Many ferroalloy works still open, rod and plug their tapholes by hand, with people standing in front of running metal. A works with a plain repair shop wants a furnace tapping robot vehicle, run from a desk. It opens the hole with rods, which it takes from a store and returns without hands, and closes it with clay. It runs on the hall's existing track and must face the taphole along that track or across it. It works in dust, radiant heat and splashes. Wearing parts must be changeable on site.

The maker is a heavy fabrication shop with a small machine shop. The numbers pay for no dies or patterns, and fitting hours are scarce.

| Need | Target or limit |
|---|---|
| Yearly volume | 40 |
| Track | two flat strips at 1640 mm centres; an HEB 120 beam midway, its top 100 mm above them |
| Taphole | 4.0 to 5.5 m from the vehicle's middle, 1.1 to 1.4 m above the strips |
| Rods | 150 kg, 3.5 m long; 50 rpm, 750 N m, 9 kN thrust |
| Clay | 3 l a charge, pushed with up to 43 kN, no leak at the hole |
| Gun in line to clay home | 20 s |
| Parked size | 6.0 x 2.2 x 1.8 m high |
| Mass | 6 t, for the hall's crane |
| Supply | 380 V, 11 kW rated motor power |
| Air | up to 35 °C |
| Emergency stop | within reach of the clay loader and on all sides of the vehicle |
| Works cost | 180,000 euros |

## Design

**What the taphole asks for**

Two jobs set the loads. Rodding hangs 150 kg far out in front and turns it. Plugging pushes 43 kN into the hole, and at least the same force tries to push the vehicle away. A fixed gun reaching 5.5 m would also break the 6 m parking limit once a tail is added, so the tools must slide out. I choose a low rail car with a slewing turret, a pitching boom and tools that feed along it.

**Two lanes, side by side**

One lane with a tool changer is lighter, but a running hole can't wait for a change. Gun and rod head therefore each get a lane. Stacked lanes would keep both tools in one vertical plane, but a lane with its hooded carriage stands 600 mm above the boom plate. A second one on top brings 1.58 m to about 2.2 m, over the limit. So they lie side by side, 480 mm apart.

The price is a sideways shift between tools. Where the track passes the furnace, the car rolls 480 mm. Where it points at the furnace, the boom slews and the gun meets the hole 5 to 7° off the rod's line.

**Keeping the mouth on the hole**

A 63 mm ram at 14 MPa gives 3117 mm² x 14 = 43.6 kN. The barrel is open to its full 126 mm bore, so the feed must hold at least that. A 400 cc motor gives 790 N m on a 66.3 mm sprocket radius: 11.9 kN. Holding even 43.6 kN by chain alone would take 2.9 kN m at the sprocket, 3.7 times what the motor gives.

Instead, the ram's own oil shuts a caliper on the bar under the chain and fills two 50 mm cylinders between caliper and carriage. They add 2 x 1963 x 14 = 55 kN. The total is 67 kN, 1.53 times the ram's push, and the ratio doesn't fall at lower pressure. The caliper holds 80 kN.

**Standing still without weight**

At a friction of 0.2 with every wheel braked, 67 kN needs 34 t of vehicle. The crane allows 6. Two spring-applied clamps therefore grip the track's beam, at 45 kN each along it. Across the track, with the clamps 1910 mm apart and the gun 240 mm off the slew axis, the worse clamp takes 67 x 1195 / 1910 = 42 kN of its 60.

Plugging across the track also overturns: 67 kN x 1.30 m = 87 kN m at the lowest, nearest hole, against about 41 from the car's weight on half the gauge. The gun hanging out helps, but not enough to rely on. Four rollers under the beam's flange must take the rest, 46 kN m / 0.82 m = 56 kN. Whether they, their M10 screws and the flange bear it isn't shown, and must be worked out before release.

**Slew and pitch**

The gun's offset puts 67 x 0.24 = 16 kN m on the slew. An enclosed worm drive holds 50 without a brake. Its 125 cc motor gives about 7 kN m for turning.

For pitch, the push acts 656 mm above the pivot: 44 kN m. At the cylinder's shortest lever, 316 mm, that is 139 kN, or 11.3 MPa on its 125 mm bore. Pulling, it gives 37 kN m to raise the nose. Valves on the cylinder hold the boom if a hose fails.

**The rod head borrows a wheel**

A tool of 150 kg with its middle about 2 m ahead of the front bearing gives 3 kN m, roughly 60 MPa in the 80 mm spindle. Its rear half, reducer and 32 cc motor are those of a driven wheel. Three equal drives serve the price and the spares shelf. At the rod head that gives 850 N m and 60 rpm.

The rod's shank enters a funnel and locks on a cross pin by a quarter turn. A sprung latch then drops 8 mm into a keyway of the shank, so reversing can't release the rod. A solenoid lifts the latch at the store.

**Lanes that can be renewed**

Each lane is an I-section of 15 mm flanges and two 12 mm webs. Carriages run on four 88.4 mm rollers inside the flanges, on screwed 5 mm strips of 450 HB steel; only the rear pairs, of the gun and of the rod head when it carries a rod, bear on the bare top flange. A long weld won't hold the rollers' play, so the lane is gauged and strips of 4, 5 or 6 mm go in. Jack screws at the roller brackets level each tool. A waisted roller at the nose carries the gun.

**Heat, oil and hoses**

A 25 mm ceramic fibre board hangs across below the boom, and a 40 mm mat covers the underside ahead of it. The noses stay in front of the board, with only steel guards over them.

An 11 kW motor drives a 33 cc pump, 45 l/min. The controller raises pressure only to what the hardest-working axis needs, so rodding should put no more than 6 kW into the oil. The cooler removes 9 kW at 40 K.

Oil and signals cross the slew axis through a rotary union with slip ring. Steel drag chains of 23 links, fixed near the middle of the gun's travel, follow the carriages. The car's valve bank and the boom's have equal manifolds.

**Forty a year from plate and bar**

Castings would save welding but need patterns, so the structure is laser-cut S355 plate with sawn bar and box section, welded. Covers are S235 sheet, folded where they need it. The ring seat and turret flange are plasma-cut from 30 mm and faced to 28 after welding, because the slewing ring needs flat seats. Axles, spindle and pins are turned 42CrMo4; wheels are turned C45; manifolds are milled and drilled. Motors, reducers, cylinders, clamps, bearings, chains and valves are bought.

**Assembly and service**

The car frame is welded first. The rail gear, built as two bogies, slides in from the ends; then come wheel cartridges, pump set, tank and cabinet. Slewing drive, turret and boom follow, then feed drives, chains, carriages and tools. The boom's hoses, shield and covers go on last.

The hold-down rollers hook under the beam, so the car can't be lifted with them in place. With a guide plate off, four M16 bolts undone, hose and plug off and the clamp opened by its release screw, each bogie slides out along the beam.

**Check against the brief**

- **Track:** met. The wheels run at 1640 mm centres, and the bogies are built for the HEB 120.
- **Taphole:** met. The mouth reaches 6.3 m and a 3.5 m rod about 6.1 m. At the worst slew angle the gun covers heights of 0.96 to 1.58 m at 5.5 m, and 1.07 to 1.5 m at 4.0 m. The shield allows only 4° down over the deck handles and 7° straight ahead, so the controller limits pitch by slew angle and feed.
- **Rods:** 850 N m, 60 rpm and 10.8 kN meet the figures. Handling at the store is to be tested.
- **Clay:** 43.6 kN at 14 MPa, as a peak at a stall, but seal friction usually takes more than the 0.6 to spare: missed. 15 MPa would give 46.8 kN; ram, clamps and hold-down must be worked out for it. In steady pushing at 10 MPa the ram gives about 31 kN. The charge is 3.6 l if laid in as round plugs, but only 2.4 l if the trough is filled level, so 3 l is missed with loose clay. For that the opening must be 30% longer (2.4 x 1.3 = 3.1 l), extended towards the mouth so that the ram can stay as it is. The longer trough's stiffness, its room behind the mouth's gussets and how much of such a filling is air must still be worked out. Sealing is to be tested. Clay pressure is just 3.5 MPa (43.6 kN on 12,469 mm²); stiff clay in a long hole needs a closed gun anchored to the furnace.
- **Time:** feed 4.3 s, press 0.5 s and ram 6.9 s make about 12 s; met.
- **Size:** 5.3 x 1.92 x 1.58 m, met.
- **Mass:** estimated at 5.1 t, met.
- **Supply:** 380 V and 11 kW, met. Full flow at 14 MPa is already 10.5 kW of oil power, so it is for short spells only.
- **Air:** 6 kW needs 27 K, so about 62 °C oil in 35 °C air. Long travel is hotter: the rail clamps need 10 MPa to lift, so the controller holds 11, and 40.5 l/min at that is 7.4 kW, 33 K and 68 °C. A usual pump loss of a tenth makes it 8.2 kW, 37 K and 72 °C, over the 70 °C cut-out: missed, so the cooler must grow. To be tested, as are the unshielded noses. Dust comes in with the cooler's air, as the model has no filter; one must be added.
- **Wearing parts:** missed in part. The rear rollers of the gun, and of the rod head when it carries a rod, run on the lanes' welded tops, which need screwed strips too, and webs 5 mm taller to make room for them. The lanes' strips, the barrel and the chains are screwed, bolted or closed by a split-pin link. The loading tube is welded to the gun tube and changed with it, once eight M16 bolts are out. The pivot's bushes are pressed in and need the boom off; the hall's crane can lift it, as it takes 6 t and the whole vehicle is estimated at 5.1.
- **Stops:** missed in part. Stations stand between the noses (under 0.5 m from the middle of the parked gun's trough, so the loader reaches it), behind both tail covers and on the car's right side. The car's left side, front and rear have none that stays there when the boom slews; each needs one, wired into the same stop loop. Their places, their cable runs and a button that bears the heat on the furnace's side must still be worked out.
- **Volume and cost:** 40 a year suits plate work without dies. Cost isn't worked out; shared drives, equal manifolds, equal lanes and bought units serve it.

**Open points**

- Not yet in the model that follows: the three added stops, the longer clay opening, strips under the lanes' tops with taller webs, a larger cooler and its air filter. All of them hold up its release.
- To be tested: rod handling at the store, the clay's seal and the air in a level filling, the oil's heat on long travel, the noses in the furnace's heat, and how the drag chains lie down on their shelves, which are only 1 mm below them.
- Cost, and the ram, clamps and hold-down at 15 MPa, have to be worked out.

design.py (build123d, millimetres) builds the pieces and their assembly, and ends with product, the parts list, where each made piece names the folder of its shop programs. Its other words: bodies: what moves as one, the first standing still; joins: how the copies of a body hold; joints: a tree, each at 0 in the pose drawn; stops: copies that meet at the end of a range; loops: pins that close a linkage; couples: gears, screws, belts and cables; followers: pushed along until they touch; rolls: how it runs on the floor; springs: their two ends; cables: drawn only; order: each copy with the way it comes from, and how far; show: about six seconds of the product at work; along: threaded on before the wire is fixed; in_place: wound, tied or threaded where it sits; yearly: how many are made in a year; spec: the ratings, loads, sizes and flows of such a product; drives: what moves each axis; tools: tool points with their payload; unit: two parts of one bought reducer or screw. Part 1 of 7:

FILE: design.py
"""Furnace tapping robot: a rail car with a slewing, pitching boom that carries a clay gun and a rod head on two chain feeds."""
import cmath
import functools
import math

from build123d import *


# ---- car
CAR_X, CAR_Y = 860, 1150  # half width, half length
SKIRT_Z, BAND_Z, DECK_Z = 10, 230, 506  # foot and top of the end plates, top of the bands
BEAM_W, BEAM_H, BEAM_WALL, BEAM_R, BEAM_Y = 100, 200, 8, 10, 740
AXLE_Y, AXLE_Z, WHEEL_D, WHEEL_W = 1005, 120, 240, 60
FRAME_X = CAR_X - BEAM_W  # outer face of the wheel plates
FRAME_LOW, FRAME_Z = AXLE_Z - BEAM_H / 2, AXLE_Z + BEAM_H / 2
END_T, BAND_T, SHEET_T, THICK_T = 15, 5, 4, 25
FRAME_Y = CAR_Y - END_T
WHEEL_PLATE_Y = 560
BAY_Y, BULKHEAD_T = 485, 12
MIDDLE_Y = BAY_Y - BULKHEAD_T
FLOOR_T = 10
FLOOR_Z = FRAME_Z + FLOOR_T
TUNNEL_X, TUNNEL_Z, GUIDE_X = 265, 125, 385
GUIDE_BOLTS = [(s * 365, z) for s in (-1, 1) for z in (35, 190)]
RAIL_X, RAIL_W, RAIL_H = 230, 60, 25
BUFFER_X, BUFFER_Z, BUFFER_FLANGE, BUFFER_PCD, BUFFER_T, STUB_D, STUB_L = 497, 110, 190, 160, 10, 70, 75
CORNER_HOLE, CORNER_IN = 15, 35
LUG_Y, LUG_T, LUG_OUT, LUG_EYE = 670, 20, 100, 48
HOOK_L, HOOK_H, HOOK_W, HOOK_X, HOOK_Z, HOOK_T = 120, 130, 60, 836, 125, 12
HOOK_BOLTS = [(y, z) for y in (-38, 38) for z in (-45, 45)]
ARCH_Y, ARCH_Z = (855, 1120), 256
TAB, TAB_T = 40, 20
COVER_BOLTS = [(s * (CAR_X - BAND_T - TAB / 2), y) for s in (-1, 1) for y in (BAY_Y + TAB / 2, CAR_Y - BAND_T - TAB / 2)]
HANDLE_X, HANDLE_YS, HANDLE_L, HANDLE_H, HANDLE_D, HANDLE_R = 806, (640, 985), 115, 38, 8, 14
HANDLE_COLLAR, LID_STRIP_W = (13, 7), 25  # a collar across flats and high
LEDGE_W, LEDGE_H, LEDGE_Z = 30, 20, 452
UPSTAND_X, UPSTAND_Z, UPSTAND_YS, LID_X = 495, 488, (-300, 0, 300), 640
DECK_BOLT_X, LID_BOLT_X, DECK_BOLT_Y = 300, 700, MIDDLE_Y - LEDGE_W / 2
LIP_W, LIP_H, LIP_T = 40, 20, 4
POST_W, POST_L = 30, 50
PANEL_BOLT_Y, PANEL_BOLT_ZS = MIDDLE_Y - POST_L / 2, (250, 345)
DUCT_Y, DUCT_W, DUCT_H, DUCT_Z, DUCT_RIB_T = (-430, 830), 60, 80, 420, 12
DUCT_RIB_YS, DUCT_BOLT_Z = [-385 + 240 * k for k in range(6)], 25
PANEL_HOLE_Y, PANEL_HOLE = -265, 22.5  # the supply cable on one side, the stop button on the other
SIGNAL_HOLE_Y = -60  # the control cables on one side, the warning sounder on the other
SUPPLY_AT, CONTROL_AT = (-27, 13), (-27, -22)  # the two ways through the duct's ribs
SEAT_X, SEAT_Z, SEAT_RIB_X = 450, 345, 380
SEAT_T, SEAT_CUT, SEAT_FACE_Y, TURRET_FACE_D = 28, 2, 425, 540  # ring seat and turret flange are faced from 30 plate after welding
AIR_INTAKE = (-700, -340, -1110, -1025)  # in the front floor
VENT, VENT_BAR, VENT_ROWS = (235, 42), 12, 4  # the cooler's outlet in the right front band

# ---- rail gear: the wheels run on flat strips 20 thick, and an HEB 120 beam between them, part of the track, guides the car and holds it down
TRACK_BEAM, TRACK_FLANGE, TRACK_TOP = 120, 11, 100
BOGIE_L, BOGIE_T, HANGER_W, HANGER_Y, GUIDE_ROLLER_Y = 515, 20, 96, 690, 775
BOGIE_Z = TUNNEL_Z - BOGIE_T  # the plate's end is the lip over the ramps
DRAWER_X, DRAWER_Y, DRAWER_Z = RAIL_X + RAIL_W / 2, FRAME_Y - END_T, 195  # each bogie slides out on the guide rails once its guide plate is off
BOGIE_BOLTS, SOCKET_WAY = [(s * RAIL_X, y) for s in (-1, 1) for y in (1035, 1090)], 36
TUNNEL_LOW, TUNNEL_WINDOWS, TUNNEL_WINDOW_Z = 70, ((560, 720), (930, 1060)), (140, 200)
WHEEL_HOSE_X, HOSE_WAY_Y = 294, -680  # the wheel motors' hoses pass round the front bogie
HANGER_EYE, HANGER_EAR, HANGER_BOLT, SHIM_T = 56, 20, 39, 3  # the shim is chosen on site to suit the beam's flange
FOLLOWER_D, FOLLOWER_W, FOLLOWER_STUD, FOLLOWER_L, RAIL_PLAY = 52, 24, 20, 41, 1  # stud track roller NUKRE52
FOLLOWER_SEAT, FOLLOWER_THROW = 24, 1  # its eccentric collar sets the guide rollers 120 to 124 apart
CLAMP_Y, CLAMP, CLAMP_BOLTS, CLAMP_PORT_Z, JAW_LIFT = 955, (280, 270), [(x, y) for x in (-170, 170) for y in (-100, 100)], 180, 4
LIMIT_AT, LIMIT_D, LIMIT_Z, LIMIT_L = (150, 780), 18, 68, 80  # a switch at each end reads a vane 80 high on the track, for home and end of travel

# ---- wheel cartridge: taper roller bearings 32012, lock nut KM12, keys DIN 6885
CART_D, CART_L, CART_FLANGE, CART_T, CART_PCD, CART_REAR_PCD = 140, 130, 196, 16, 168, 118
BEARING_D, BEARING_OD, BEARING_T, CUP_T, SHOULDER_D = 60, 95, 23, 17.5, 86
CUP_ZS = (-19, -77)  # the backs of the two cups
COLLAR_D, HUB_D, HUB_Z, HUB_L, STUB_SHAFT_D, THREAD_END, SHAFT_END = 70, 55, 30, 52, 50, -113, -185
HUB_KEY, SHAFT_KEY = (16, 10, 45, 6), (14, 9, 50, 5.5)  # width, height, length, depth in the shaft; two of each carry 1000 N m at 210 MPa
HUB_KEY_Z, SHAFT_KEY_Z = 55, -157
CAP_D, CAP_T, CAP_BOLT, WHEEL_RECESS = 138, 8, 15, 166
HUB_CAP_T, SENSOR_BOLT, SENSOR_T = 6, 22, 20
REDUCER_D, REDUCER_L, REDUCER_RATIO, BRAKE_PORT = 138, 130, 20, 58
MOTOR_D, MOTOR_L, MOTOR_PILOT, MOTOR_BOLT, MOTOR_FLANGE_T, MOTOR_SHAFT, MOTOR_PORT = 86, 140, 82.5, 53.2, 14, 25, (18, 20)  # SAE A two-bolt flange
NIPPLE = 18  # length of a hose nipple

# ---- rod spindle: a 32016 in front and a wheel's bearing and drive end behind; a rod of 150 kg and 3.5 m bends it with 3.1 kN m, 62 MPa
SPINDLE_D, SPINDLE_COLLAR, SPINDLE_R, SPINDLE_HUB_L, SPINDLE_KEY_Z = 80, 100, 1.5, 112, 110
HOUSING_D, HOUSING_L, HOUSING_FLANGE, HOUSING_PCD = 150, 220, 200, 176
MAIN_OD, MAIN_T, MAIN_CUP_T, MAIN_CUP_Z, MAIN_SHOULDER, MAIN_SEAL_T = 125, 29, 22, -27, 112, 12

# ---- power pack and controls
PUMP_Y, PUMP_AXIS, PUMP_FLANGE_X, BELL_L, PUMP_L = 985, 132, -296, 146, 190  # IEC 132 frame
IEC_SHAFT, IEC_SPIGOT, PUMP_SHAFT = (38, 80), (180, 4), (22.22, 41)  # diameter and length: IEC 132 with flange FT215, and SAE B
COUPLING_D, COUPLING_HUB, COUPLING_GAP = 65, 35, 20
MOTOR_FEET, IEC_FOOT_T, IEC_FOOT_HOLE = [(x, y) for x in (-89, -267) for y in (-108, 108)], 16, 12  # IEC 60072-1 frame 132: plain holes on 216 x 178
BELL_PCD, PUMP_BOLT = 215, 73
LINE_X, LINE_Z, SUCTION_Z, RETURN_X, RETURN_Z = -125, 285, 290, 570, 300
FILTER_Y, ACCUMULATOR_Y, FOOT_BOLT = 790, 580, 95
CHECK_HEX, CHECK_L = 36, 50  # the check valve in the filter's outlet
SAFETY_BLOCK, SEAT_VALVE_Y, SEAT_VALVE_L = 60, 35, 90  # half the length of the accumulator's block, and its two solenoid valves
TANK_AT, TANK_L, TANK_W, TANK_H, TANK_FOOT, TANK_LIFT, BOSS_L = (495, 815), 570, 540, 240, 34, 10, 20
TANK_LID_T, DRAIN_Z, EARTH_AT = 10, 412, (-640, -545)
BREATHER_AT, GAUGE_AT = (120, -150), (-180, 220)  # the oil switch stands on the suction side of the baffle, which runs low first
BAFFLE_Y, BAFFLE_H, SUMP_AT = 70, 150, (-90, -95)
HATCH_D, HATCH_T, HATCH_PCD, HATCH_HOLE = 350, 8, 324, 290  # cleaning cover DIN 24339, over the baffle
COOLER, COOLER_LIFT, FAN_D, FAN_Y, COOLER_PORT_Y = (190, 560, 240), 30, 225, 125, 262
COOLER_AT = (CAR_X - BAND_T - COOLER[0] / 2, -815)  # its core is sealed against the band
CAR_MANIFOLD_AT, BOOM_MANIFOLD_AT = (150, -800), (330, 1710)
MANIFOLD, STATION, PORT_Z, MANIFOLD_BOLTS = (320, 90, 100), 54, 78, [(-148, -35), (148, 35)]
STATIONS = [k * STATION for k in range(-2, 3)]
VALVE_BOLTS, VALVE_H = [(s * x, y) for s in (-1, 1) for x, y in ((15.5, -20.25), (16.25, 20.25))], 42  # ISO 4401 size 03: 31 apart at port A, 32.5 at port B
VALVE_P, VALVE_T, VALVE_A, VALVE_B, SLANT = (10.4, 1.25), (-10.4, 1.25), -7.55, 9.95, 10  # ISO 4401 size 03
GALLERIES = [(VALVE_P[1] + s * deep * math.tan(math.radians(SLANT)), MANIFOLD[2] - deep) for s, deep in ((1, 45), (-1, 80))]  # pressure and tank
FITTING_L = 22
CABINET_AT, CABINET, JUNCTION_AT, JUNCTION, BOX_WALL = (-480, -800), (500, 400, 200), (330, 1400), (260, 190, 90), 3
DIN_RAIL_Y, CABINET_BOARD = -90, (110, 90)
SWITCHGEAR = {"earth": (-224, 12, 62), "breaker": (-190, 54, 75), "contactor": (-125, 45, 90), "supply": (-50, 65, 125), "fuses": (5, 30, 70),
              "relay": (38, 23, 115), "controller": (120, 130, 75), "terminals": (205, 36, 62)}  # place, width, height
BOARD, BOARD_T, STANDOFF_H, HEADER_H = (160, 100), 1.6, 10, 9
BOARD_HOLES = [(x, y) for x in (-75, 75) for y in (-45, 45)]
BOARD_INLET, COIL_PORTS, SENSOR_PORTS = (0, -40), [(62, 18 * k) for k in range(-2, 3)], [(-62, 18 * k) for k in range(-2, 3)]
BOOM_STRIP_X, BOOM_STRIP_SCREWS = 102, [(0, -50), (0, 50)]  # the terminals beside the boom's board
STOP_BOX, STOP_BOX_H, STOP_H, STOP_SCREWS, STOP_ENTRY = 68, 53, 92, [(-20, -27), (20, 27)], 20  # emergency stop stations
STOP_SEAT, NOSE_STATION_Y = (82, 8), -2860  # one stands between the noses, by the loader, and one behind each tail cover

# ---- slew and pitch
SLEW_FIXED_PCD, SLEW_PCD, SLEW_BOLTS, SLEW_H, SLEW_INNER_H, SLEW_RATIO = 600, 730, 24, 135, 95, 90
WORM_X, WORM_Z, WORM_L, WORM_D = 436, 50, 210, 70
SLEW_BORE, SLEW_RING_BORE, ACCESS_D = 555, 655.2, 50  # the seat's bolts are retightened through a hole in the turret flange
DOWEL_D, DOWEL_L = 16, 40  # two locate each half of the slewing ring
TURRET_D, TURRET_Z = 850, SEAT_Z + SLEW_H + SEAT_T
UNION_D, UNION_H, UNION_BOLT, UNION_PORT = 130, 255, 52, 44
TORQUE_PIN_Y, TORQUE_PIN_D, TORQUE_PIN_L, TORQUE_BUSH = -115, 16, 25, (22, 22)
PIVOT_Y, PIVOT_Z, PIVOT_D, PIVOT_HEAD, PIVOT_PCD = -400, 660, 70, 130, 104
POSE = 0.7
CRADLE_X, FORK_GAP, CRADLE_HUB, BUSH_OD, BUSH_T, PIN_HEAD_T = 177.5, 65, 130, 80, 3.5, 12
CRADLE_Y = (-950, 770)
WING_X, WING_Y, WING_Z, WING_T = 346, 130, (668, 700), 20
WING_SCREW_XS, CHEEK_GUSSET, CHEEK_GUSSET_Y = (267, 321), (135, 150), -130
TURRET_WEB_Y = -240
FOOT_PIN, TOP_PIN, EYE_D, EYE_W, EYE_HEAD, EYE_PCD = (215, 600), (680, 880), 50, 60, 100, 78
PITCH_BORE, PITCH_ROD, PITCH_TUBE, PITCH_CLOSED, PITCH_STROKE = 125, 70, 145, 520, 180

# ---- boom
BOOM_X, BOOM_Z, BOOM_T, NOSE_Y, TAIL_Y = 350, 957, 20, -3212, 1330
LANE_X, LANE_W, FLANGE_T, WEB_T, WEB_H, WEB_GAP = 240, 220, 15, 12, 95, 60
LANE_Z = BOOM_Z + BOOM_T
WEB_Z, LANE_TOP = LANE_Z + FLANGE_T, LANE_Z + 2 * FLANGE_T + WEB_H
STRIP_W, STRIP_T, STRIP_X, STRIP_PITCH = 45, 5, 78, 280  # the welded lane is gauged, and strips of 4 or 6 go in where the rollers' play isn't 1 to 2
STRIP_SCREW_YS, STRIP_SINK = [NOSE_Y + 70 + STRIP_PITCH * k for k in range(16)], 14.5  # the heads lie 0.5 under the track
CHAIN_PITCH, CHAIN_LINKS, TEETH = 31.75, 290, 13  # ISO 606 20A
CHAIN_ROLLER, CHAIN_INSIDE, CHAIN_PLATE, CHAIN_H, CHAIN_PIN, CHAIN_W = 19.05, 18.9, 4.8, 30, 9.5, 44  # ISO 606 20A, heavy series
JOINING_LINK, SPLIT_PIN = 13, (2.5, 16)  # counted from the top of the idler; diameter and length
SPROCKET_R, SPROCKET_W = CHAIN_PITCH / 2 / math.sin(math.pi / TEETH), 18
IDLER_Y, CHAIN_Z, IDLER_D, IDLER_GAP, PAD_X, PAD_T = -2958, 1075, 35, 74, 95, 15
PAD_SCREW = [(0, 9)]  # off centre, so that the axle cannot turn
DRIVE_Y = IDLER_Y + (CHAIN_LINKS - TEETH) / 2 * CHAIN_PITCH
CHAIN_RAIL, CHAIN_RAIL_Y = (16, 28), -2850
NOSE_W, NOSE_T, NOSE_TOP, STOP_Y = 240, 20, 1185, -2772
NOSE_RIB_X, NOSE_RIB_T, NOSE_RIB_OUT = 91, 12, 50
GUARD_T, GUARD_SCREW_Z = 5, 1150
ROLLER_Y, ROLLER_D, ROLLER_WAIST, ROLLER_W, ROLLER_BORE = -3135, 100, 78, 104, 26
FORK_BOLTS, FORK_T, FORK_H, FORK_Z, FORK_SET = [(x, z) for x in (-36, 36) for z in (1122, 1160)], 20, 70, 1110, 6  # slots set the roller under the gun
STRAP_YS, STRAP_TOP, STRAP_W, BLANKET_T = [-1475 - 467 * k for k in range(4)], 150, 80, 40
BLANKET_X, BLANKET_Y, BLANKET_NOTCH = 335, (-3230, -1065), (-140, -15, 30, 16)  # the notch: from, to, deep, high
BLANKET_BOLTS = [(x, y) for x in (-240, 240) for y in (-3130, -1200)]
STUD_D, STUD_L, STUD_SET, BLANKET_STUDS = 10, 32, 15, [(x, -3165) for x in (-341, 341)]
SHELF_X, SHELF_Z, SHELF_LIP, SHELF_Y = 690, 997, 40, -1029
OUTRIGGER_W, OUTRIGGER_YS, SHELF_BOLT_X, PAIR = 80, (SHELF_Y + 40, -260, 500, 1290), 655, 50
KNEE_X, KNEE_H, KNEE_T, KNEE_TOE = (230, 500), 40, 15, 10  # under each outrigger
LIP_HOLE_YS, SHELF_SEAM_Y = (-920, -435, 5, 140, 715), -850
SHIELD_X, SHIELD_Z, SHIELD_T, SHIELD_BACK_T, SHIELD_EDGE, EAR_BOLT_XS, EAR_BOLT_Z = 685, 600, 25, 8, 40, (402, 643), 979
SHIELD_BOLTS = [(x, z) for x in (-600, 0, 600) for z in (655, 900)]
SPACER = (25, 9)  # sleeves that keep the screws from crushing the fibre
CARRIER_X, CARRIER_W, CARRIER_H, CARRIER_R, CARRIER_PITCH, CARRIER_LINKS, CARRIER_T, CARRIER_PIN = 512, 110, 80, 172, 90, 23, 3, 14
CARRIER_Y, TOW_Y, CARRIER_FOOT, CARRIER_BOLT = -420, 300, CARRIER_H / 2 + 1, (30, 28)  # the end pins on shelf and carriage
END_BOX, END_BOX_Y = (146, 270, 88), -570
TAIL_X, TAIL_T, LOW_TAIL, TALL_TAIL = 672, 20, (1600, 1198), (1870, 1565)  # rear face and top of the two covers
TAIL_Z = BOOM_Z + TAIL_T
TAIL_BOLT_XS = (90, 580)
STAND_X, STAND_T, STAND_Y, STAND_FOOT_T, STAND_BOLTS = 45, 25, 80, 15, [(x, y) for x in (-45, 115) for y in (-50, 50)]
TAKE_UP = (-8, 40)  # the stand's travel: 8 either way for fitting, and a pitch of wear, after which a pair of links comes out
TENSION_X, TENSION_Z, TENSION_L = 60, 1045, 80  # a screw through the tail wall pushes the stand back
FEED_PILOT, FEED_PCD, FEED_L, SENSOR_X = 125, 160, 310, -33
FEED_FACE = STAND_X + STAND_T  # from the chain's middle to the motor's flange
FEED_BRAKE_D, FEED_BRAKE_L, FEED_BRAKE_PORT, FEED_VALVE = 160, 115, 68, (84, 44)
SPLINE = (8, 46, 54, 9)  # ISO 14: number, inner and outer diameter, width
ROD_STOP_L = 90

# ---- carriages
GUN_Y, ROD_Y, CARRIAGE_Y, BUMPER_L = 730, -515, 560, 24  # middles, half length, depth of a buffer
BAR_X, BAR_W, BAR_H, BAR_Z, BUMPER_SEAT_T = 150, 40, 70, 1155, 15
BAR_Y = CARRIAGE_Y - BUMPER_L - BUMPER_SEAT_T
BUMPER_X, BUMPER_W, BUMPER_BOLTS = 98, 114, [(x, z) for x in (-44, 44) for z in (-20, 20)]
TABLE_X, TABLE_T, TABLE_Z, TOOL_Z = 160, 15, 1205, 1316
BRACKET_Y, BRACKET, BRACKET_T, BRACKET_BOLTS = 240, (110, 200, 40), 25, [(y, z) for y in (-33, 33) for z in (94, 130)]
BRACKET_LOW, BRACKET_RIM, BRACKET_SET = -37, 8, 6  # heights on a bracket are from its roller; its slots allow 6
JACK_BAR, JACK_WINDOW, JACK_LUG, JACK_LUG_Z = 14, (38, 48), (30, 20, 35), 120
BAR_CAP_Y, BAR_CAP_D, BAR_CAP_T = -400, 50, 12
TRACK_D, TRACK_STUD = 88.4, 45
TRACK_Z = WEB_Z + STRIP_T + TRACK_D / 2 + 0.05
TRACK_PLAY = WEB_H - STRIP_T - TRACK_D - 0.1  # the gun's weight keeps its rear rollers against the upper track
HOOD_X, HOOD_Z, HOOD_T, HOOD_R, HOOD_FOOT, HOOD_Y, HOOD_BOLT_YS = 110, 1505, 3, 24, 32, 555, (-400, -60, 470)
HOOD_SCREWS = [(-465, 1345), (-190, 1235), (480, 1290)]  # on its outer side, for the clips of hoses and cable
ARM_Y, ARM_L, ARM_H, ARM_T, ARM_POST_T, ARM_POST_YS = 165, 165, 115, 5, 8, (20, 150)
ARM_Z = SHELF_Z + 2 * CARRIER_FOOT + 2 * CARRIER_R
BOX_X, BOX_Y, BOX_Z, HEAD_T = (-280, 180), (-315, 635), 1578, 10
BOX_BOLT_YS, SPINDLE_Y = (-150, 560), -215
SOCKET_D, SOCKET_WALL, SOCKET_L, FUNNEL_L, SOCKET_PIN, SOCKET_PIN_Z = 152, 8, 280, 214, 20, 130
SHANK_BORE, FUNNEL_CONE, FUNNEL_SET = 92, 70, 6
CATCH_L, CATCH_CROWN, CATCH_BORE, SPRING_D, SPRING_WIRE, SPRING_TURNS = 45, 6, 70, 60, 6, 4
LATCH_PIVOT, LATCH_T, LATCH_PIN, LATCH_BACK, LATCH_BELLY = (88, 170), 15, 8, 96, 80  # the tool latch: radii, and places along the spindle
LATCH_TAIL, LATCH_TIP, LATCH_NOSE, LATCH_RAMP, LATCH_PAD = (87, 58), 38, (270, 310), 16, (212, 224)
LATCH_SLOT, LATCH_SLOT_Z, LATCH_LUG_T, LATCH_GAP = (64, 16), 292, 8, 17
LATCH_SPRING, LATCH_SPRING_Z, LATCH_SEATS, LATCH_SEAT_D = (8.75, 1.25, 9), 95, (62, 90), 10.5  # mean diameter, wire and turns; the floors of its seats
RELEASE_Z, RELEASE_R, RELEASE_W, RELEASE_T, RELEASE_STROKE, SOLENOID = 68, 103, 52, 6, 12, (50, 60)  # the latch's solenoid and sensor
PRESS_X, PRESS_Y, PRESS_W, PRESS_L, PRESS_BORE, PRESS_ROD, PRESS_STROKE = 65, 40, 75, 100, 50, 32, 10  # two block cylinders under the gun carriage
PRESS_SCREWS, PRESS_STOP = [(x, y) for x in (-28, 28) for y in (15, 85)], (20, 30)
GRIP_Y, GRIP_L, GRIP_X, GRIP_GAP = 155, 320, 100, 5  # the clamp that they push against, on the chain's rail
GUN_GUSSET_X, GUN_GUSSET = 66, (400, 190)
HOSE_HOLE, RISER = 58, (90, 70)  # hose ways in hoods and shelves
RAM_BORE, RAM_ROD, RAM_TUBE, RAM_L, RAM_STROKE, RAM_CAP = 63, 45, 76, 1040, 1030, 40  # the piston ends flush with the mouth
RAM_HEAD_D, RAM_HEAD_L, RAM_NOSE = 111, 155, 200  # the cylinder's head reaches into the gun tube
RAM_BOSS = (53, -125)  # the rod side's port: it passes the bulkhead's bore, and its fitting goes in afterwards

# ---- clay gun: places along its axis, from the front of its bulkhead
GUN_BORE, GUN_TUBE, LOADER_D, BARREL_D = 126, 140, 168, 146
GUN_FLANGE, GUN_FLANGE_T, GUN_PCD, GUN_START = 236, 20, 196, 25
RING_D, RING_T, RING_START, RING_PITCH, FIN_T = 230, 15, 175, 1100, 12
STITCHES, STITCH_L = 7, 80
ROLLER_Z = TOOL_Z - (RING_D + ROLLER_WAIST) / 2 - 0.05  # flanges, keel, rings and fins run over the roller at one height
LOADER_START = RING_START + 2 * RING_PITCH + RING_T
LOADER_L, OPENING, OPENING_Z, OPENING_R = 640, (160, 450), 15, 20
RIB_D, RIB_START, RIB_PITCH = 216, 165, 177
MOUTH_FLANGE, MOUTH_T, MOUTH_PCD, BARREL_L, GUSSET_L = 240, 16, 204, 534, 85
MOUTH_BEVEL = (8, 10)  # deep and long: the flange's weld lies in this groove and is dressed flush, so that the nuts sit flat
PISTON_L, PUSH_ROD_D, GUIDE_L = 120, 60, 60
PISTON_D, PISTON_FACE_T, LOADER_SEAM = 118, 20, 490
PISTON_RING, PISTON_STUD, GUIDE_D, JOINT_L = (106, 40), (24, 30), 123, 10  # bore or thread and length; the tubes enter the loader by 10
PISTON_START = LOADER_START + OPENING[0] - PISTON_L

CLEAR = {3: 3.4, 4: 4.5, 5: 5.5, 6: 6.6, 8: 9, 10: 11, 12: 13.5, 16: 17.5, 20: 22}
PITCH = {3: 0.5, 4: 0.7, 5: 0.8, 6: 1, 8: 1.25, 10: 1.5, 12: 1.75, 16: 2, 20: 2.5, 24: 3}
HEX = {6: (10, 4), 8: (13, 5.3), 10: (16, 6.4), 12: (18, 7.5), 16: (24, 10), 18: (24, 4), 20: (30, 12.5)}  # across flats, head
SOCKET_HEAD = {3: (5.5, 2.5), 4: (7, 3), 5: (8.5, 4), 6: (10, 5), 8: (13, 6), 10: (16, 8), 12: (18, 10), 16: (24, 14)}  # head, key
BEND = {3: 4, 4: 5, 5: 6, 6: 8}  # inside radius for each thickness
SIDES = (-1, 1)
X, Y, Z = Vector(1, 0, 0), Vector(0, 1, 0), Vector(0, 0, 1)
CUT = Mode.SUBTRACT


# ---- sketching and feature aids

def ring_of(pcd, count, start=0):
    return [(pcd / 2 * math.cos(a), pcd / 2 * math.sin(a)) for a in (math.radians(start + 360 * k / count) for k in range(count))]


def mirrored(*half):
    """An outline from its right half."""
    return [*half, *((-x, y) for x, y in half[::-1] if x)]


def outline(*corners):
    Polygon(*corners, align=None)


def field(x0, x1, y0, y1, mode=Mode.ADD, r=0):
    with Locations(((x0 + x1) / 2, (y0 + y1) / 2)):
        if r:
            RectangleRounded(abs(x1 - x0), abs(y1 - y0), r, mode=mode)
        else:
            Rectangle(abs(x1 - x0), abs(y1 - y0), mode=mode)


def disc(d, at=(0, 0)):
    with Locations(at):
        Circle(d / 2)


def holes(d, places=((0, 0),)):
    with Locations(*places):
        Circle(d / 2, mode=CUT)


def round_off(sketch, r, *corners):
    fillet([v for v in sketch.vertices() if any(math.dist((v.X, v.Y), c) < 0.01 for c in corners)], r)


def block(x0, x1, y0, y1, z0, z1, mode=Mode.ADD):
    with Locations(((x0 + x1) / 2, (y0 + y1) / 2, (z0 + z1) / 2)):
        Box(abs(x1 - x0), abs(y1 - y0), abs(z1 - z0), mode=mode)


def aim(at, way, across=None):
    """A place whose z axis points along way."""
    return Plane(at, x_dir=across, z_dir=way).location


def pegs(d, length, way, *starts, mode=Mode.ADD):
    with Locations(*(aim(at, way) for at in starts)):
        Cylinder(d / 2, length, align=(Align.CENTER, Align.CENTER, Align.MIN), mode=mode)


def drilled(d, depth, way, *mouths):
    pegs(d, depth, way, *mouths, mode=CUT)


def turning(*corners):
    """The half section of a round piece, from (diameter, z) corners."""
    with BuildSketch(Plane.XZ) as half:
        Polygon(*((d / 2, z) for d, z in corners), align=None)
    return half.sketch


def folded(plane, t, *path, r=None):
    """The section of a sheet with square bends; the metal lies to the left of the path."""
    r, points = r or BEND[t], [Vector(p) for p in path]
    lefts = [Z.cross(b - a).normalized() * t for a, b in zip(points, points[1:])]
    other = [p + n for p, n in zip(points, [lefts[0], *(a + b for a, b in zip(lefts, lefts[1:])), lefts[-1]])]
    with BuildSketch(plane) as section:
        Polygon(*points, *other[::-1], align=None)
        for k in range(1, len(points) - 1):
            inward = lefts[k - 1].cross(lefts[k]).Z > 0
            round_off(section, r + t * inward, tuple(points[k])[:2])
            round_off(section, r + t * (not inward), tuple(other[k])[:2])
    return section.sketch


def flat_bar(x, y, z):
    with BuildPart() as bar:
        Box(x, y, z)
    return bar.part


def tube(outside, bore, length):
    with BuildPart() as piece:
        with BuildSketch():
            disc(outside)
            holes(bore)
        extrude(amount=length)
    return piece.part


def round_plate(d, t, *patterns):
    with BuildPart() as plate:
        with BuildSketch():
            disc(d)
            for size, places in patterns:
                holes(size, places)
        extrude(amount=t)
    return plate.part


CENTRE = [(0, 0)]


# ---- car frame

def make_side_beam():
    with BuildPart() as beam:
        with BuildSketch(Plane.XZ):
            RectangleRounded(BEAM_W, BEAM_H, BEAM_R)
            RectangleRounded(BEAM_W - 2 * BEAM_WALL, BEAM_H - 2 * BEAM_WALL, BEAM_R - BEAM_WALL, mode=CUT)
        extrude(amount=BEAM_Y - BEAM_WALL, both=True)
    return beam.part


def make_beam_cap():
    with BuildPart() as cap:
        with BuildSketch(Plane.XZ):
            RectangleRounded(BEAM_W, BEAM_H, BEAM_R)
            holes(8, [(0, -80)])  # vent
        extrude(amount=BEAM_WALL / 2, both=True)
    return cap.part


def make_wheel_plate():
    with BuildPart() as plate:
        with BuildSketch(Plane.YZ):
            field(WHEEL_PLATE_Y - AXLE_Y, FRAME_Y - AXLE_Y, -BEAM_H / 2, BEAM_H / 2)
            holes(CART_D)
            holes(12, ring_of(CART_PCD, 6))
        extrude(amount=THICK_T / 2, both=True)
    return plate.part


def buffer_bolts(x):
    return [(x + u, BUFFER_Z + v) for u, v in ring_of(BUFFER_PCD, 6, 30)]


def make_end_beam():
    with BuildPart() as beam:
        with BuildSketch(Plane.XZ):
            field(THICK_T - FRAME_X, FRAME_X - THICK_T, FRAME_LOW, FRAME_Z)
            field(-TUNNEL_X, TUNNEL_X, -50, TUNNEL_Z, CUT)
            field(-DRAWER_X, DRAWER_X, -50, DRAWER_Z, CUT, 20)
            holes(10, GUIDE_BOLTS)
        extrude(amount=END_T / 2, both=True)
    return beam.part


def make_end_plate():
    with BuildPart() as plate:
        with BuildSketch(Plane.XZ):
            field(GUIDE_X - BUFFER_X, CAR_X - BUFFER_X, SKIRT_Z, BAND_Z)
            holes(10, buffer_bolts(0))
            holes(CORNER_HOLE, [(CAR_X - CORNER_IN - BUFFER_X, SKIRT_Z + CORNER_IN)])
        extrude(amount=END_T / 2, both=True)
    return plate.part


def make_guide_plate():
    with BuildPart() as plate:
        with BuildSketch(Plane.XZ) as face:
            field(1 - GUIDE_X, GUIDE_X - 1, SKIRT_Z, BAND_Z - 1)
            field(-TUNNEL_X, TUNNEL_X, -50, TUNNEL_Z + 1, CUT)
            round_off(face, 10, (-TUNNEL_X, SKIRT_Z), (TUNNEL_X, SKIRT_Z))
            holes(CLEAR[10], GUIDE_BOLTS)
        extrude(amount=END_T / 2, both=True)
    return plate.part


def make_guide_rail():
    with BuildPart() as rail:
        Box(RAIL_W, 2 * DRAWER_Y, RAIL_H)
        drilled(16, RAIL_H, -Z, *((0, math.copysign(y, x), RAIL_H / 2) for x, y in BOGIE_BOLTS))
    return rail.part


def make_tunnel_wall():  # hangs the guide rail from the floor
    with BuildPart() as wall:
        with BuildSketch(Plane.YZ):
            field(BAY_Y, DRAWER_Y, TUNNEL_LOW, FRAME_Z)
            for window in TUNNEL_WINDOWS:
                field(*window, *TUNNEL_WINDOW_Z, CUT, 20)
        extrude(amount=BULKHEAD_T / 2, both=True)
    return wall.part


def make_guide_ramp():
    with BuildPart() as ramp:
        with BuildSketch(Plane.YZ):
            outline((0, 0), (0, -RAIL_H), (20, -RAIL_H), (52, -68), (84, -48), (42, 0))
        extrude(amount=RAIL_W / 2, both=True)
    return ramp.part


HANGER_X = TRACK_BEAM / 2 + 4  # the hanger's inner face
HANGER_BOLTS = [(BOGIE_T / 2, s * HANGER_BOLT) for s in SIDES]
HOLD_DOWN_Z = TRACK_TOP - TRACK_FLANGE - RAIL_PLAY - FOLLOWER_D / 2
GUIDE_ROLLER_X = TRACK_BEAM / 2 + RAIL_PLAY + FOLLOWER_D / 2


def make_bogie_plate():  # is drawn out along the beam to set its rollers, to change its clamp, and before the car is craned
    with BuildPart() as plate:
        with BuildSketch():
            field(1 - DRAWER_X, DRAWER_X - 1, CAR_Y - BOGIE_L, CAR_Y, r=5)
            with Locations((0, CLAMP_Y)):
                RectangleRounded(CLAMP[0] + 1, CLAMP[1] + 1, 10, mode=CUT)
            holes(16, moved(CLAMP_BOLTS, (0, CLAMP_Y)))
            holes(CLEAR[16], BOGIE_BOLTS)
            holes(FOLLOWER_SEAT, [(s * GUIDE_ROLLER_X, GUIDE_ROLLER_Y) for s in SIDES])
            holes(CLEAR[10], [(s * x, y) for s in SIDES for x, y in moved(HANGER_BOLTS, (HANGER_X, HANGER_Y))])
            holes(LIMIT_D, [LIMIT_AT])
        extrude(amount=BOGIE_T)
    return plate.part


def make_roller_hanger():  # is screwed on from above, and comes off sideways with its roller
    top = BOGIE_Z - SHIM_T - HOLD_DOWN_Z
    with BuildPart() as hanger:
        with BuildSketch(Plane.YZ):
            disc(HANGER_EYE)
            outline(*mirrored((HANGER_EYE / 2, 0), (HANGER_EYE / 2, top - HANGER_EAR), (HANGER_W / 2, top - HANGER_EAR), (HANGER_W / 2, top)))
            holes(FOLLOWER_SEAT)
        extrude(amount=BOGIE_T)
        drilled(10, HANGER_EAR, -Z, *((x, y, top) for x, y in HANGER_BOLTS))
    return hanger.part


def make_hanger_shim():
    with BuildPart() as shim:
        with BuildSketch():
            field(0, BOGIE_T, -HANGER_W / 2, HANGER_W / 2)
            holes(CLEAR[10], HANGER_BOLTS)
        extrude(amount=-SHIM_T)
    return shim.part


def make_bulkhead():
    with BuildPart() as wall:
        with BuildSketch(Plane.XZ):
            outline(*mirrored((TUNNEL_X, BOGIE_Z), (TUNNEL_X, FRAME_LOW), (FRAME_X, FRAME_LOW), (FRAME_X, FRAME_Z), (CAR_X - BAND_T, FRAME_Z), (CAR_X - BAND_T, DECK_Z)))
            field(-220, 220, FLOOR_Z + 5, SEAT_Z - SEAT_T - 10, CUT, 20)  # hose ways
            holes(30, [(s * CAR_MANIFOLD_AT[0], CLAMP_PORT_Z) for s in SIDES])
            for s in SIDES:
                field(s * 395, s * 720, FLOOR_Z + 20, LEDGE_Z - LEDGE_H - 20, CUT, 30)
        extrude(amount=BULKHEAD_T / 2, both=True)
    return wall.part


def make_seat_rib():
    with BuildPart() as rib:
        with BuildSketch(Plane.YZ):
            field(-MIDDLE_Y, MIDDLE_Y, TUNNEL_Z, SEAT_Z - SEAT_T)
            holes(90, [(y, FRAME_Z) for y in (-250, 0, 250)])
        extrude(amount=END_T / 2, both=True)
    return rib.part


SEAT_DOWELS, TURRET_DOWELS = (ring_of(pcd, 2, 180 / SLEW_BOLTS) for pcd in (SLEW_FIXED_PCD, SLEW_PCD))
SEAT_CLAMPS, TURRET_CLAMPS = [(x, y) for x in (-320, 320) for y in (-450, 450)], ring_of(220, 4, 45)  # for the screws that hold them while they are faced


def make_ring_seat(faced=True):
    with BuildPart() as seat:
        with BuildSketch(Plane.XY.offset(SEAT_CUT)):
            Rectangle(2 * SEAT_X, 2 * MIDDLE_Y)
            holes(76)
            holes(16, ring_of(SLEW_FIXED_PCD, SLEW_BOLTS))
            holes(DOWEL_D - 0.02, SEAT_DOWELS)
            holes(CLEAR[10], ring_of(2 * UNION_BOLT, 4, 45))
            holes(CLEAR[6], SEAT_CLAMPS)
        extrude(amount=-SEAT_T - SEAT_CUT)
        if faced:
            block(-SEAT_X, SEAT_X, -SEAT_FACE_Y, SEAT_FACE_Y, 0, SEAT_CUT, CUT)
    return seat.part


def moved(places, at):
    return [(x + at[0], y + at[1]) for x, y in places]


def box_bolts(size):
    return [(s * (size[0] / 2 - 22), t * (size[1] / 2 - 22)) for s in SIDES for t in SIDES]


COOLER_BOLTS = [(x, s * (COOLER[1] / 2 + 15)) for x in (-80, -40) for s in SIDES]
TANK_BOLTS = [(s * (TANK_L / 2 - 85), t * (TANK_W / 2 + TANK_FOOT - 12)) for s in SIDES for t in SIDES]
FOOT_BOLTS = [(s * FOOT_BOLT, 0) for s in SIDES]


def make_front_floor():
    with BuildPart() as floor:
        with BuildSketch():
            field(-FRAME_X, FRAME_X, -FRAME_Y, -BAY_Y)
            field(CAR_MANIFOLD_AT[0] - 135, CAR_MANIFOLD_AT[0] + 170, HOSE_WAY_Y - 30, HOSE_WAY_Y + 30, CUT, 20)  # hose ways to the wheel drives and rail clamps
            holes(SOCKET_WAY, [*((s * WHEEL_HOSE_X, -AXLE_Y - MOTOR_PORT[0]) for s in SIDES), *((x, -y) for x, y in BOGIE_BOLTS)])
            field(*AIR_INTAKE, CUT, 20)  # fresh air comes in on the far side and passes the cabinet first
            holes(8, [*moved(MANIFOLD_BOLTS, CAR_MANIFOLD_AT), *moved(box_bolts(CABINET), CABINET_AT), *moved(COOLER_BOLTS, COOLER_AT), EARTH_AT])
        extrude(amount=FLOOR_T)
    return floor.part


def make_rear_floor():
    with BuildPart() as floor:
        with BuildSketch():
            field(-FRAME_X, FRAME_X, BAY_Y, FRAME_Y)
            field(-680, -380, 540, 680, CUT, 30)  # cooling air and the encoder cables
            holes(50, moved([SUMP_AT], TANK_AT))  # the tank's drain
            holes(SOCKET_WAY, BOGIE_BOLTS)
            holes(10, moved(MOTOR_FEET, (PUMP_FLANGE_X, PUMP_Y)))  # the motor's bolts stand in these threads as studs
            holes(8, [*moved(TANK_BOLTS, TANK_AT), *moved(FOOT_BOLTS, (LINE_X, FILTER_Y)), *moved(FOOT_BOLTS, (LINE_X, ACCUMULATOR_Y))])
        extrude(amount=FLOOR_T)
    return floor.part


def make_lifting_lug():
    with BuildPart() as lug:
        with BuildSketch(Plane.XZ) as face:
            outline((0, -75), (35, -75), (LUG_OUT, 10), (LUG_OUT, 78), (0, 85))
            round_off(face, 20, (LUG_OUT, 10), (LUG_OUT, 78))
            holes(LUG_EYE, [(55, 32)])
        extrude(amount=LUG_T / 2, both=True)
    return lug.part


def make_hook_seat():  # takes a rail sweeper on site; the plate blanks it until then
    with BuildPart() as seat:
        block(-HOOK_W, 0, -HOOK_L / 2, HOOK_L / 2, -HOOK_H / 2, HOOK_H / 2)
        drilled(10, 22, -X, *((0, y, z) for y, z in HOOK_BOLTS))
    return seat.part


def make_hook_plate():
    with BuildPart() as plate:
        with BuildSketch(Plane.YZ):
            RectangleRounded(HOOK_L - 16, HOOK_H - 6, 6)
            holes(CLEAR[10], HOOK_BOLTS)
        extrude(amount=HOOK_T)
    return plate.part


def make_ledge():
    with BuildPart() as ledge:
        block(BAND_T - CAR_X, CAR_X - BAND_T, -LEDGE_W / 2, LEDGE_W / 2, -LEDGE_H, 0)
        drilled(8, LEDGE_H, -Z, *((s * x, 0, 0) for s in SIDES for x in (DECK_BOLT_X, LID_BOLT_X)))
    return ledge.part


def make_drip_lip():
    with BuildPart() as lip:
        with BuildSketch(Plane.YZ):
            outline((0, 0), (LIP_W, 0), (LIP_W, LIP_T), (LIP_T, LIP_T), (LIP_T, LIP_H), (0, LIP_H))
        extrude(amount=CAR_X - BAND_T - 1, both=True)
    return lip.part

def make_panel_post():
    with BuildPart() as post:
        block(-POST_W, 0, -POST_L / 2, POST_L / 2, FRAME_Z, LEDGE_Z - LEDGE_H)
        drilled(10, POST_W, -X, *((0, 0, z) for z in PANEL_BOLT_ZS))
    return post.part


def make_end_band():
    with BuildPart() as band:
        with BuildSketch(Plane.XZ):
            field(-CAR_X, CAR_X, BAND_Z, DECK_Z)
            holes(CORNER_HOLE, [(s * (CAR_X - CORNER_IN), DECK_Z - CORNER_IN) for s in SIDES])
        extrude(amount=BAND_T / 2, both=True)
    return band.part


def make_side_band(vent=False):
    with BuildPart() as band:
        with BuildSketch(Plane.YZ):
            field(BAY_Y, CAR_Y - BAND_T, FRAME_Z, DECK_Z)
            field(*ARCH_Y, 100, ARCH_Z, CUT, 15)
            field(ARCH_Y[1] - 1, CAR_Y, 100, BAND_Z, CUT)
            if vent:
                with Locations((-COOLER_AT[1], FLOOR_Z + COOLER_LIFT + COOLER[2] / 2)), GridLocations(VENT[0] + VENT_BAR, VENT[1] + VENT_BAR, 2, VENT_ROWS):
                    RectangleRounded(*VENT, 8, mode=CUT)
        extrude(amount=BAND_T / 2, both=True)
    return band.part


def make_vent_band():
    return make_side_band(vent=True)


def make_cover_tab():
    with BuildPart() as tab:
        block(-TAB / 2, TAB / 2, -TAB / 2, TAB / 2, -TAB_T, 0)
        drilled(10, TAB_T, -Z, (0, 0, 0))
    return tab.part


def make_buffer_flange():
    return round_plate(BUFFER_FLANGE, BUFFER_T, (CLEAR[10], ring_of(BUFFER_PCD, 6, 30)), (40.4, CENTRE))


def make_buffer_stub():
    with BuildPart() as stub:
        revolve(turning((0, 2 - BUFFER_T), (38, 2 - BUFFER_T), (40, 3 - BUFFER_T), (40, 0), (STUB_D, 0), (STUB_D, STUB_L - 3), (STUB_D - 6, STUB_L), (0, STUB_L)), Axis.Z)
    return stub.part


# ---- car covers

HANDLE_FEET = [(s * HANDLE_X, y + t * HANDLE_L / 2) for s in SIDES for y in HANDLE_YS for t in SIDES]


def make_deck_cover():
    with BuildPart() as cover:
        with BuildSketch():
            field(2 - CAR_X, CAR_X - 2, MIDDLE_Y, CAR_Y - 2, r=5)
            holes(CLEAR[10], COVER_BOLTS)
            holes(HANDLE_D + 0.2, HANDLE_FEET)
        extrude(amount=SHEET_T)
    return cover.part


def make_handle():
    with BuildPart() as handle:
        with BuildLine(Plane.YZ):
            FilletPolyline((-HANDLE_L / 2, -SHEET_T), (-HANDLE_L / 2, HANDLE_H), (HANDLE_L / 2, HANDLE_H), (HANDLE_L / 2, -SHEET_T), radius=HANDLE_R)
        with BuildSketch(Plane.XY.offset(-SHEET_T)):
            disc(HANDLE_D, (0, -HANDLE_L / 2))
        sweep()
    return handle.part


def make_handle_collar():
    with BuildPart() as collar:
        with BuildSketch():
            RegularPolygon(HANDLE_COLLAR[0] / 2, 6, major_radius=False)
            holes(HANDLE_D + 0.2)
        extrude(amount=HANDLE_COLLAR[1])
    return collar.part


DECK_EDGE = MIDDLE_Y - 2
UPSTAND_BOLT_Z = UPSTAND_Z - 12
MID_DECK_Z = LEDGE_Z + SHEET_T


def make_centre_deck():
    with BuildPart() as deck:
        extrude(folded(Plane.XZ, SHEET_T, (-UPSTAND_X, UPSTAND_Z), (-UPSTAND_X, LEDGE_Z), (UPSTAND_X, LEDGE_Z), (UPSTAND_X, UPSTAND_Z)), DECK_EDGE, both=True)
        drilled(790, SHEET_T, Z, (0, 0, LEDGE_Z))
        drilled(CLEAR[8], SHEET_T, Z, *((s * DECK_BOLT_X, t * DECK_BOLT_Y, LEDGE_Z) for s in SIDES for t in SIDES))
        drilled(CLEAR[8], 2 * UPSTAND_X, X, *((-UPSTAND_X, y, UPSTAND_BOLT_Z) for y in UPSTAND_YS))
    return deck.part


def make_side_deck():
    with BuildPart() as deck:
        extrude(folded(Plane.XZ, SHEET_T, (UPSTAND_X, UPSTAND_Z), (UPSTAND_X, LEDGE_Z), (CAR_X - BAND_T, LEDGE_Z)), DECK_EDGE, both=True)
        with BuildSketch(Plane.XY.offset(LEDGE_Z)):
            field(LID_X + 25, CAR_X - 50, -380, 380, r=20)  # service opening
        extrude(amount=SHEET_T, mode=CUT)
        drilled(CLEAR[8], SHEET_T, Z, *((LID_BOLT_X, t * DECK_BOLT_Y, LEDGE_Z) for t in SIDES))
        drilled(CLEAR[8], SHEET_T, X, *((UPSTAND_X, y, UPSTAND_BOLT_Z) for y in UPSTAND_YS))
    return deck.part


def make_side_lid():
    with BuildPart() as lid:
        with BuildSketch():
            field(LID_X, CAR_X - 1, -DECK_EDGE, DECK_EDGE, r=4)
            holes(CLEAR[8], [(LID_BOLT_X, t * DECK_BOLT_Y) for t in SIDES])
        extrude(amount=SHEET_T)
    return lid.part


def make_lid_strip():  # stitch welded
    return flat_bar(LID_STRIP_W, 2 * DECK_EDGE - 20, SHEET_T)


def make_side_panel():
    with BuildPart() as panel:
        with BuildSketch(Plane.YZ):
            field(2 - BAY_Y, BAY_Y - 2, FRAME_Z + 1, MID_DECK_Z - 1)
            holes(CLEAR[10], [(s * PANEL_BOLT_Y, z) for s in SIDES for z in PANEL_BOLT_ZS])
            holes(PANEL_HOLE, [(-y, DUCT_Z - 10) for y in (PANEL_HOLE_Y, SIGNAL_HOLE_Y)])
        extrude(amount=BAND_T)
    return panel.part


def make_duct():
    with BuildPart() as duct:
        extrude(folded(Plane.XZ.offset(-DUCT_Y[1]), SHEET_T, (-DUCT_W, -DUCT_H / 2), (0, -DUCT_H / 2), (0, DUCT_H / 2), (-DUCT_W, DUCT_H / 2)), DUCT_Y[1] - DUCT_Y[0])
        drilled(PANEL_HOLE, SHEET_T, -X, *((0, y, -10) for y in (PANEL_HOLE_Y, SIGNAL_HOLE_Y)))
    return duct.part


def make_duct_rib(ways=True):
    top, back = DUCT_H / 2 - SHEET_T, -SHEET_T
    with BuildPart() as rib:
        with BuildSketch(Plane.XZ):
            outline((-DUCT_W, -top), (back - 6, -top), (back, 6 - top), (back, top - 6), (back - 6, top), (-DUCT_W, top))
            if ways:
                holes(32, [SUPPLY_AT])
                holes(20, [CONTROL_AT])
        extrude(amount=DUCT_RIB_T / 2, both=True)
        drilled(6, 16, X, *((-DUCT_W, 0, s * DUCT_BOLT_Z) for s in SIDES))
    return rib.part


def make_duct_end():
    return make_duct_rib(ways=False)


DUCT_BOLTS = [(y, DUCT_BOLT_Z) for y in DUCT_RIB_YS] + [(DUCT_RIB_YS[k], -DUCT_BOLT_Z) for k in (0, 4, 5)]


def make_duct_cover():
    with BuildPart() as cover:
        with BuildSketch(Plane.YZ):
            field(*DUCT_Y, -DUCT_H / 2, DUCT_H / 2, r=3)
            holes(CLEAR[6], DUCT_BOLTS)
        extrude(amount=-SHEET_T)
    return cover.part


# ---- wheels and cartridges: z points outward from the plate that carries the cartridge

REAR_BOLTS = ring_of(CART_REAR_PCD, 4, 45)
CAP_BOLTS = [(0, s * CAP_BOLT) for s in SIDES]
SENSOR_BOLTS = [(s * SENSOR_BOLT, 0) for s in SIDES]
CONE_ZS = (CUP_ZS[0] + BEARING_T, CUP_ZS[1] - BEARING_T)
HUB_END = HUB_Z + HUB_L


def make_cartridge():
    body, seat = CART_D - 0.06, BEARING_OD - 0.04  # spigot f7, cup seats P7
    with BuildPart() as housing:
        revolve(turning((CART_FLANGE - 2, CART_T), (CART_FLANGE, CART_T - 1), (CART_FLANGE, 0), (body, 0), (body, 1 - CART_L), (body - 2, -CART_L),
                        (BEARING_OD + 2, -CART_L), (seat, 1 - CART_L), (seat, CUP_ZS[1]), (SHOULDER_D, CUP_ZS[1]), (SHOULDER_D, CUP_ZS[0]),
                        (seat, CUP_ZS[0]), (seat, CART_T - 1), (BEARING_OD + 2, CART_T)), Axis.Z)
        drilled(CLEAR[12], CART_T, Z, *ring_of(CART_PCD, 6))
        drilled(10, 26, Z, *((x, y, -CART_L) for x, y in REAR_BOLTS))
    return housing.part


def key_seats(key, shaft, z):
    with BuildSketch(*(Plane((s * (shaft / 2 - key[3]), 0, z), x_dir=Z, z_dir=X * s) for s in SIDES)) as seats:
        SlotOverall(key[2], key[0])
    return seats.sketch


def shaft_tail(back=0, driven=True):
    """The corners of a shaft from its rear cone's seat (m5) to its end."""
    nut = CONE_ZS[1]
    stub = [(STUB_SHAFT_D, THREAD_END), (STUB_SHAFT_D, SHAFT_END + 1), (STUB_SHAFT_D - 2, SHAFT_END), (0, SHAFT_END)] if driven else [(0, THREAD_END)]
    thread = [(BEARING_D - 3, nut + 4), (BEARING_D - 3, nut), (BEARING_D, nut), (BEARING_D, THREAD_END + 1), (BEARING_D - 2, THREAD_END)]
    return [(d, z - back) for d, z in ((BEARING_D + 0.02, nut + 4), *thread, *stub)]


def make_axle(driven=True):
    hub, seat, top = HUB_D - 0.05, BEARING_D + 0.02, HUB_END - 2  # hub f7, cone seats m5
    with BuildPart() as axle:
        revolve(turning((0, top), (hub - 2, top), (hub, top - 1), (hub, HUB_Z), (COLLAR_D - 2, HUB_Z), (COLLAR_D, HUB_Z - 2), (COLLAR_D, CONE_ZS[0]), (seat, CONE_ZS[0]),
                        *shaft_tail(driven=driven)), Axis.Z)
        extrude(key_seats(HUB_KEY, HUB_D, HUB_KEY_Z), 10, mode=CUT)
        drilled(10, 25, -Z, *((x, y, top) for x, y in CAP_BOLTS))
        if driven:
            extrude(key_seats(SHAFT_KEY, STUB_SHAFT_D, SHAFT_KEY_Z), 10, mode=CUT)
        else:
            drilled(12, 25, Z, (0, 0, THREAD_END))
    return axle.part


def make_idle_axle():
    return make_axle(driven=False)


SPINDLE_BACK, SPINDLE_END, MAIN_CONE_Z = HOUSING_L - CART_L, HUB_Z + SPINDLE_HUB_L, MAIN_CUP_Z + MAIN_T
REAR_CUP_Z = CUP_ZS[1] - SPINDLE_BACK


def make_spindle_housing():
    body, front, rear = HOUSING_D - 0.06, MAIN_OD - 0.04, BEARING_OD - 0.04  # spigot f7, cup seats P7
    with BuildPart() as housing:
        revolve(turning((HOUSING_FLANGE - 2, CART_T), (HOUSING_FLANGE, CART_T - 1), (HOUSING_FLANGE, 0), (body, 0), (body, 1 - HOUSING_L), (body - 2, -HOUSING_L),
                        (BEARING_OD + 2, -HOUSING_L), (rear, 1 - HOUSING_L), (rear, REAR_CUP_Z), (SHOULDER_D, REAR_CUP_Z), (SHOULDER_D, MAIN_CUP_Z - 30),
                        (MAIN_SHOULDER, MAIN_CUP_Z - 10), (MAIN_SHOULDER, MAIN_CUP_Z), (front, MAIN_CUP_Z), (front, CART_T - 1), (MAIN_OD + 2, CART_T)), Axis.Z)
        drilled(CLEAR[12], CART_T, Z, *ring_of(HOUSING_PCD, 6))
        drilled(10, 26, Z, *((x, y, -HOUSING_L) for x, y in REAR_BOLTS))
    return housing.part


def make_spindle():
    hub, seat, top = SPINDLE_D + 0.06, SPINDLE_D + 0.02, SPINDLE_END - 2  # hub s6, cone seat m5
    with BuildPart() as spindle:
        revolve(turning((0, top), (hub - 2, top), (hub, top - 3), (hub, HUB_Z), (SPINDLE_COLLAR - 2, HUB_Z), (SPINDLE_COLLAR, HUB_Z - 1), (SPINDLE_COLLAR, MAIN_CONE_Z + 2),
                        (SPINDLE_COLLAR - 2, MAIN_CONE_Z), (seat, MAIN_CONE_Z), (seat, MAIN_CUP_Z - 5), (BEARING_D + 0.02, REAR_CUP_Z + 20), *shaft_tail(SPINDLE_BACK)), Axis.Z)
        shoulders = spindle.edges().filter_by(GeomType.CIRCLE).filter_by_position(Axis.Z, MAIN_CONE_Z - 1, HUB_Z + 1)
        fillet(shoulders.sort_by(SortBy.RADIUS)[:2], SPINDLE_R)
        extrude(key_seats(HUB_KEY, SPINDLE_D, SPINDLE_KEY_Z), 10, mode=CUT)
        extrude(key_seats(SHAFT_KEY, STUB_SHAFT_D, SHAFT_KEY_Z - SPINDLE_BACK), 10, mode=CUT)
        drilled(10, 25, -Z, *((x, y, top) for x, y in CAP_BOLTS))
    return spindle.part


def key_top(key, shaft):
    return shaft / 2 - key[3] + key[1] + 0.3


def keyways(key, shaft, z0, z1):
    block(-key_top(key, shaft), key_top(key, shaft), -key[0] / 2, key[0] / 2, z0, z1, CUT)


def make_wheel():
    face = HUB_Z + WHEEL_W
    with BuildPart() as wheel:
        revolve(turning((HUB_D + 2, HUB_Z), (WHEEL_D - 6, HUB_Z), (WHEEL_D, HUB_Z + 3), (WHEEL_D, face - 3), (WHEEL_D - 6, face), (WHEEL_RECESS + 2, face),
                        (WHEEL_RECESS, face - 1), (WHEEL_RECESS, HUB_END), (HUB_D + 2, HUB_END), (HUB_D, HUB_END - 1), (HUB_D, HUB_Z + 1)), Axis.Z)
        keyways(HUB_KEY, HUB_D, HUB_Z, HUB_END)
    return wheel.part


def make_wheel_cap():
    return round_plate(CAP_D, CAP_T, (CLEAR[10], CAP_BOLTS))


def make_hub_cap():
    return round_plate(REDUCER_D, HUB_CAP_T, (CLEAR[10], REAR_BOLTS), (4, SENSOR_BOLTS), (29, CENTRE))
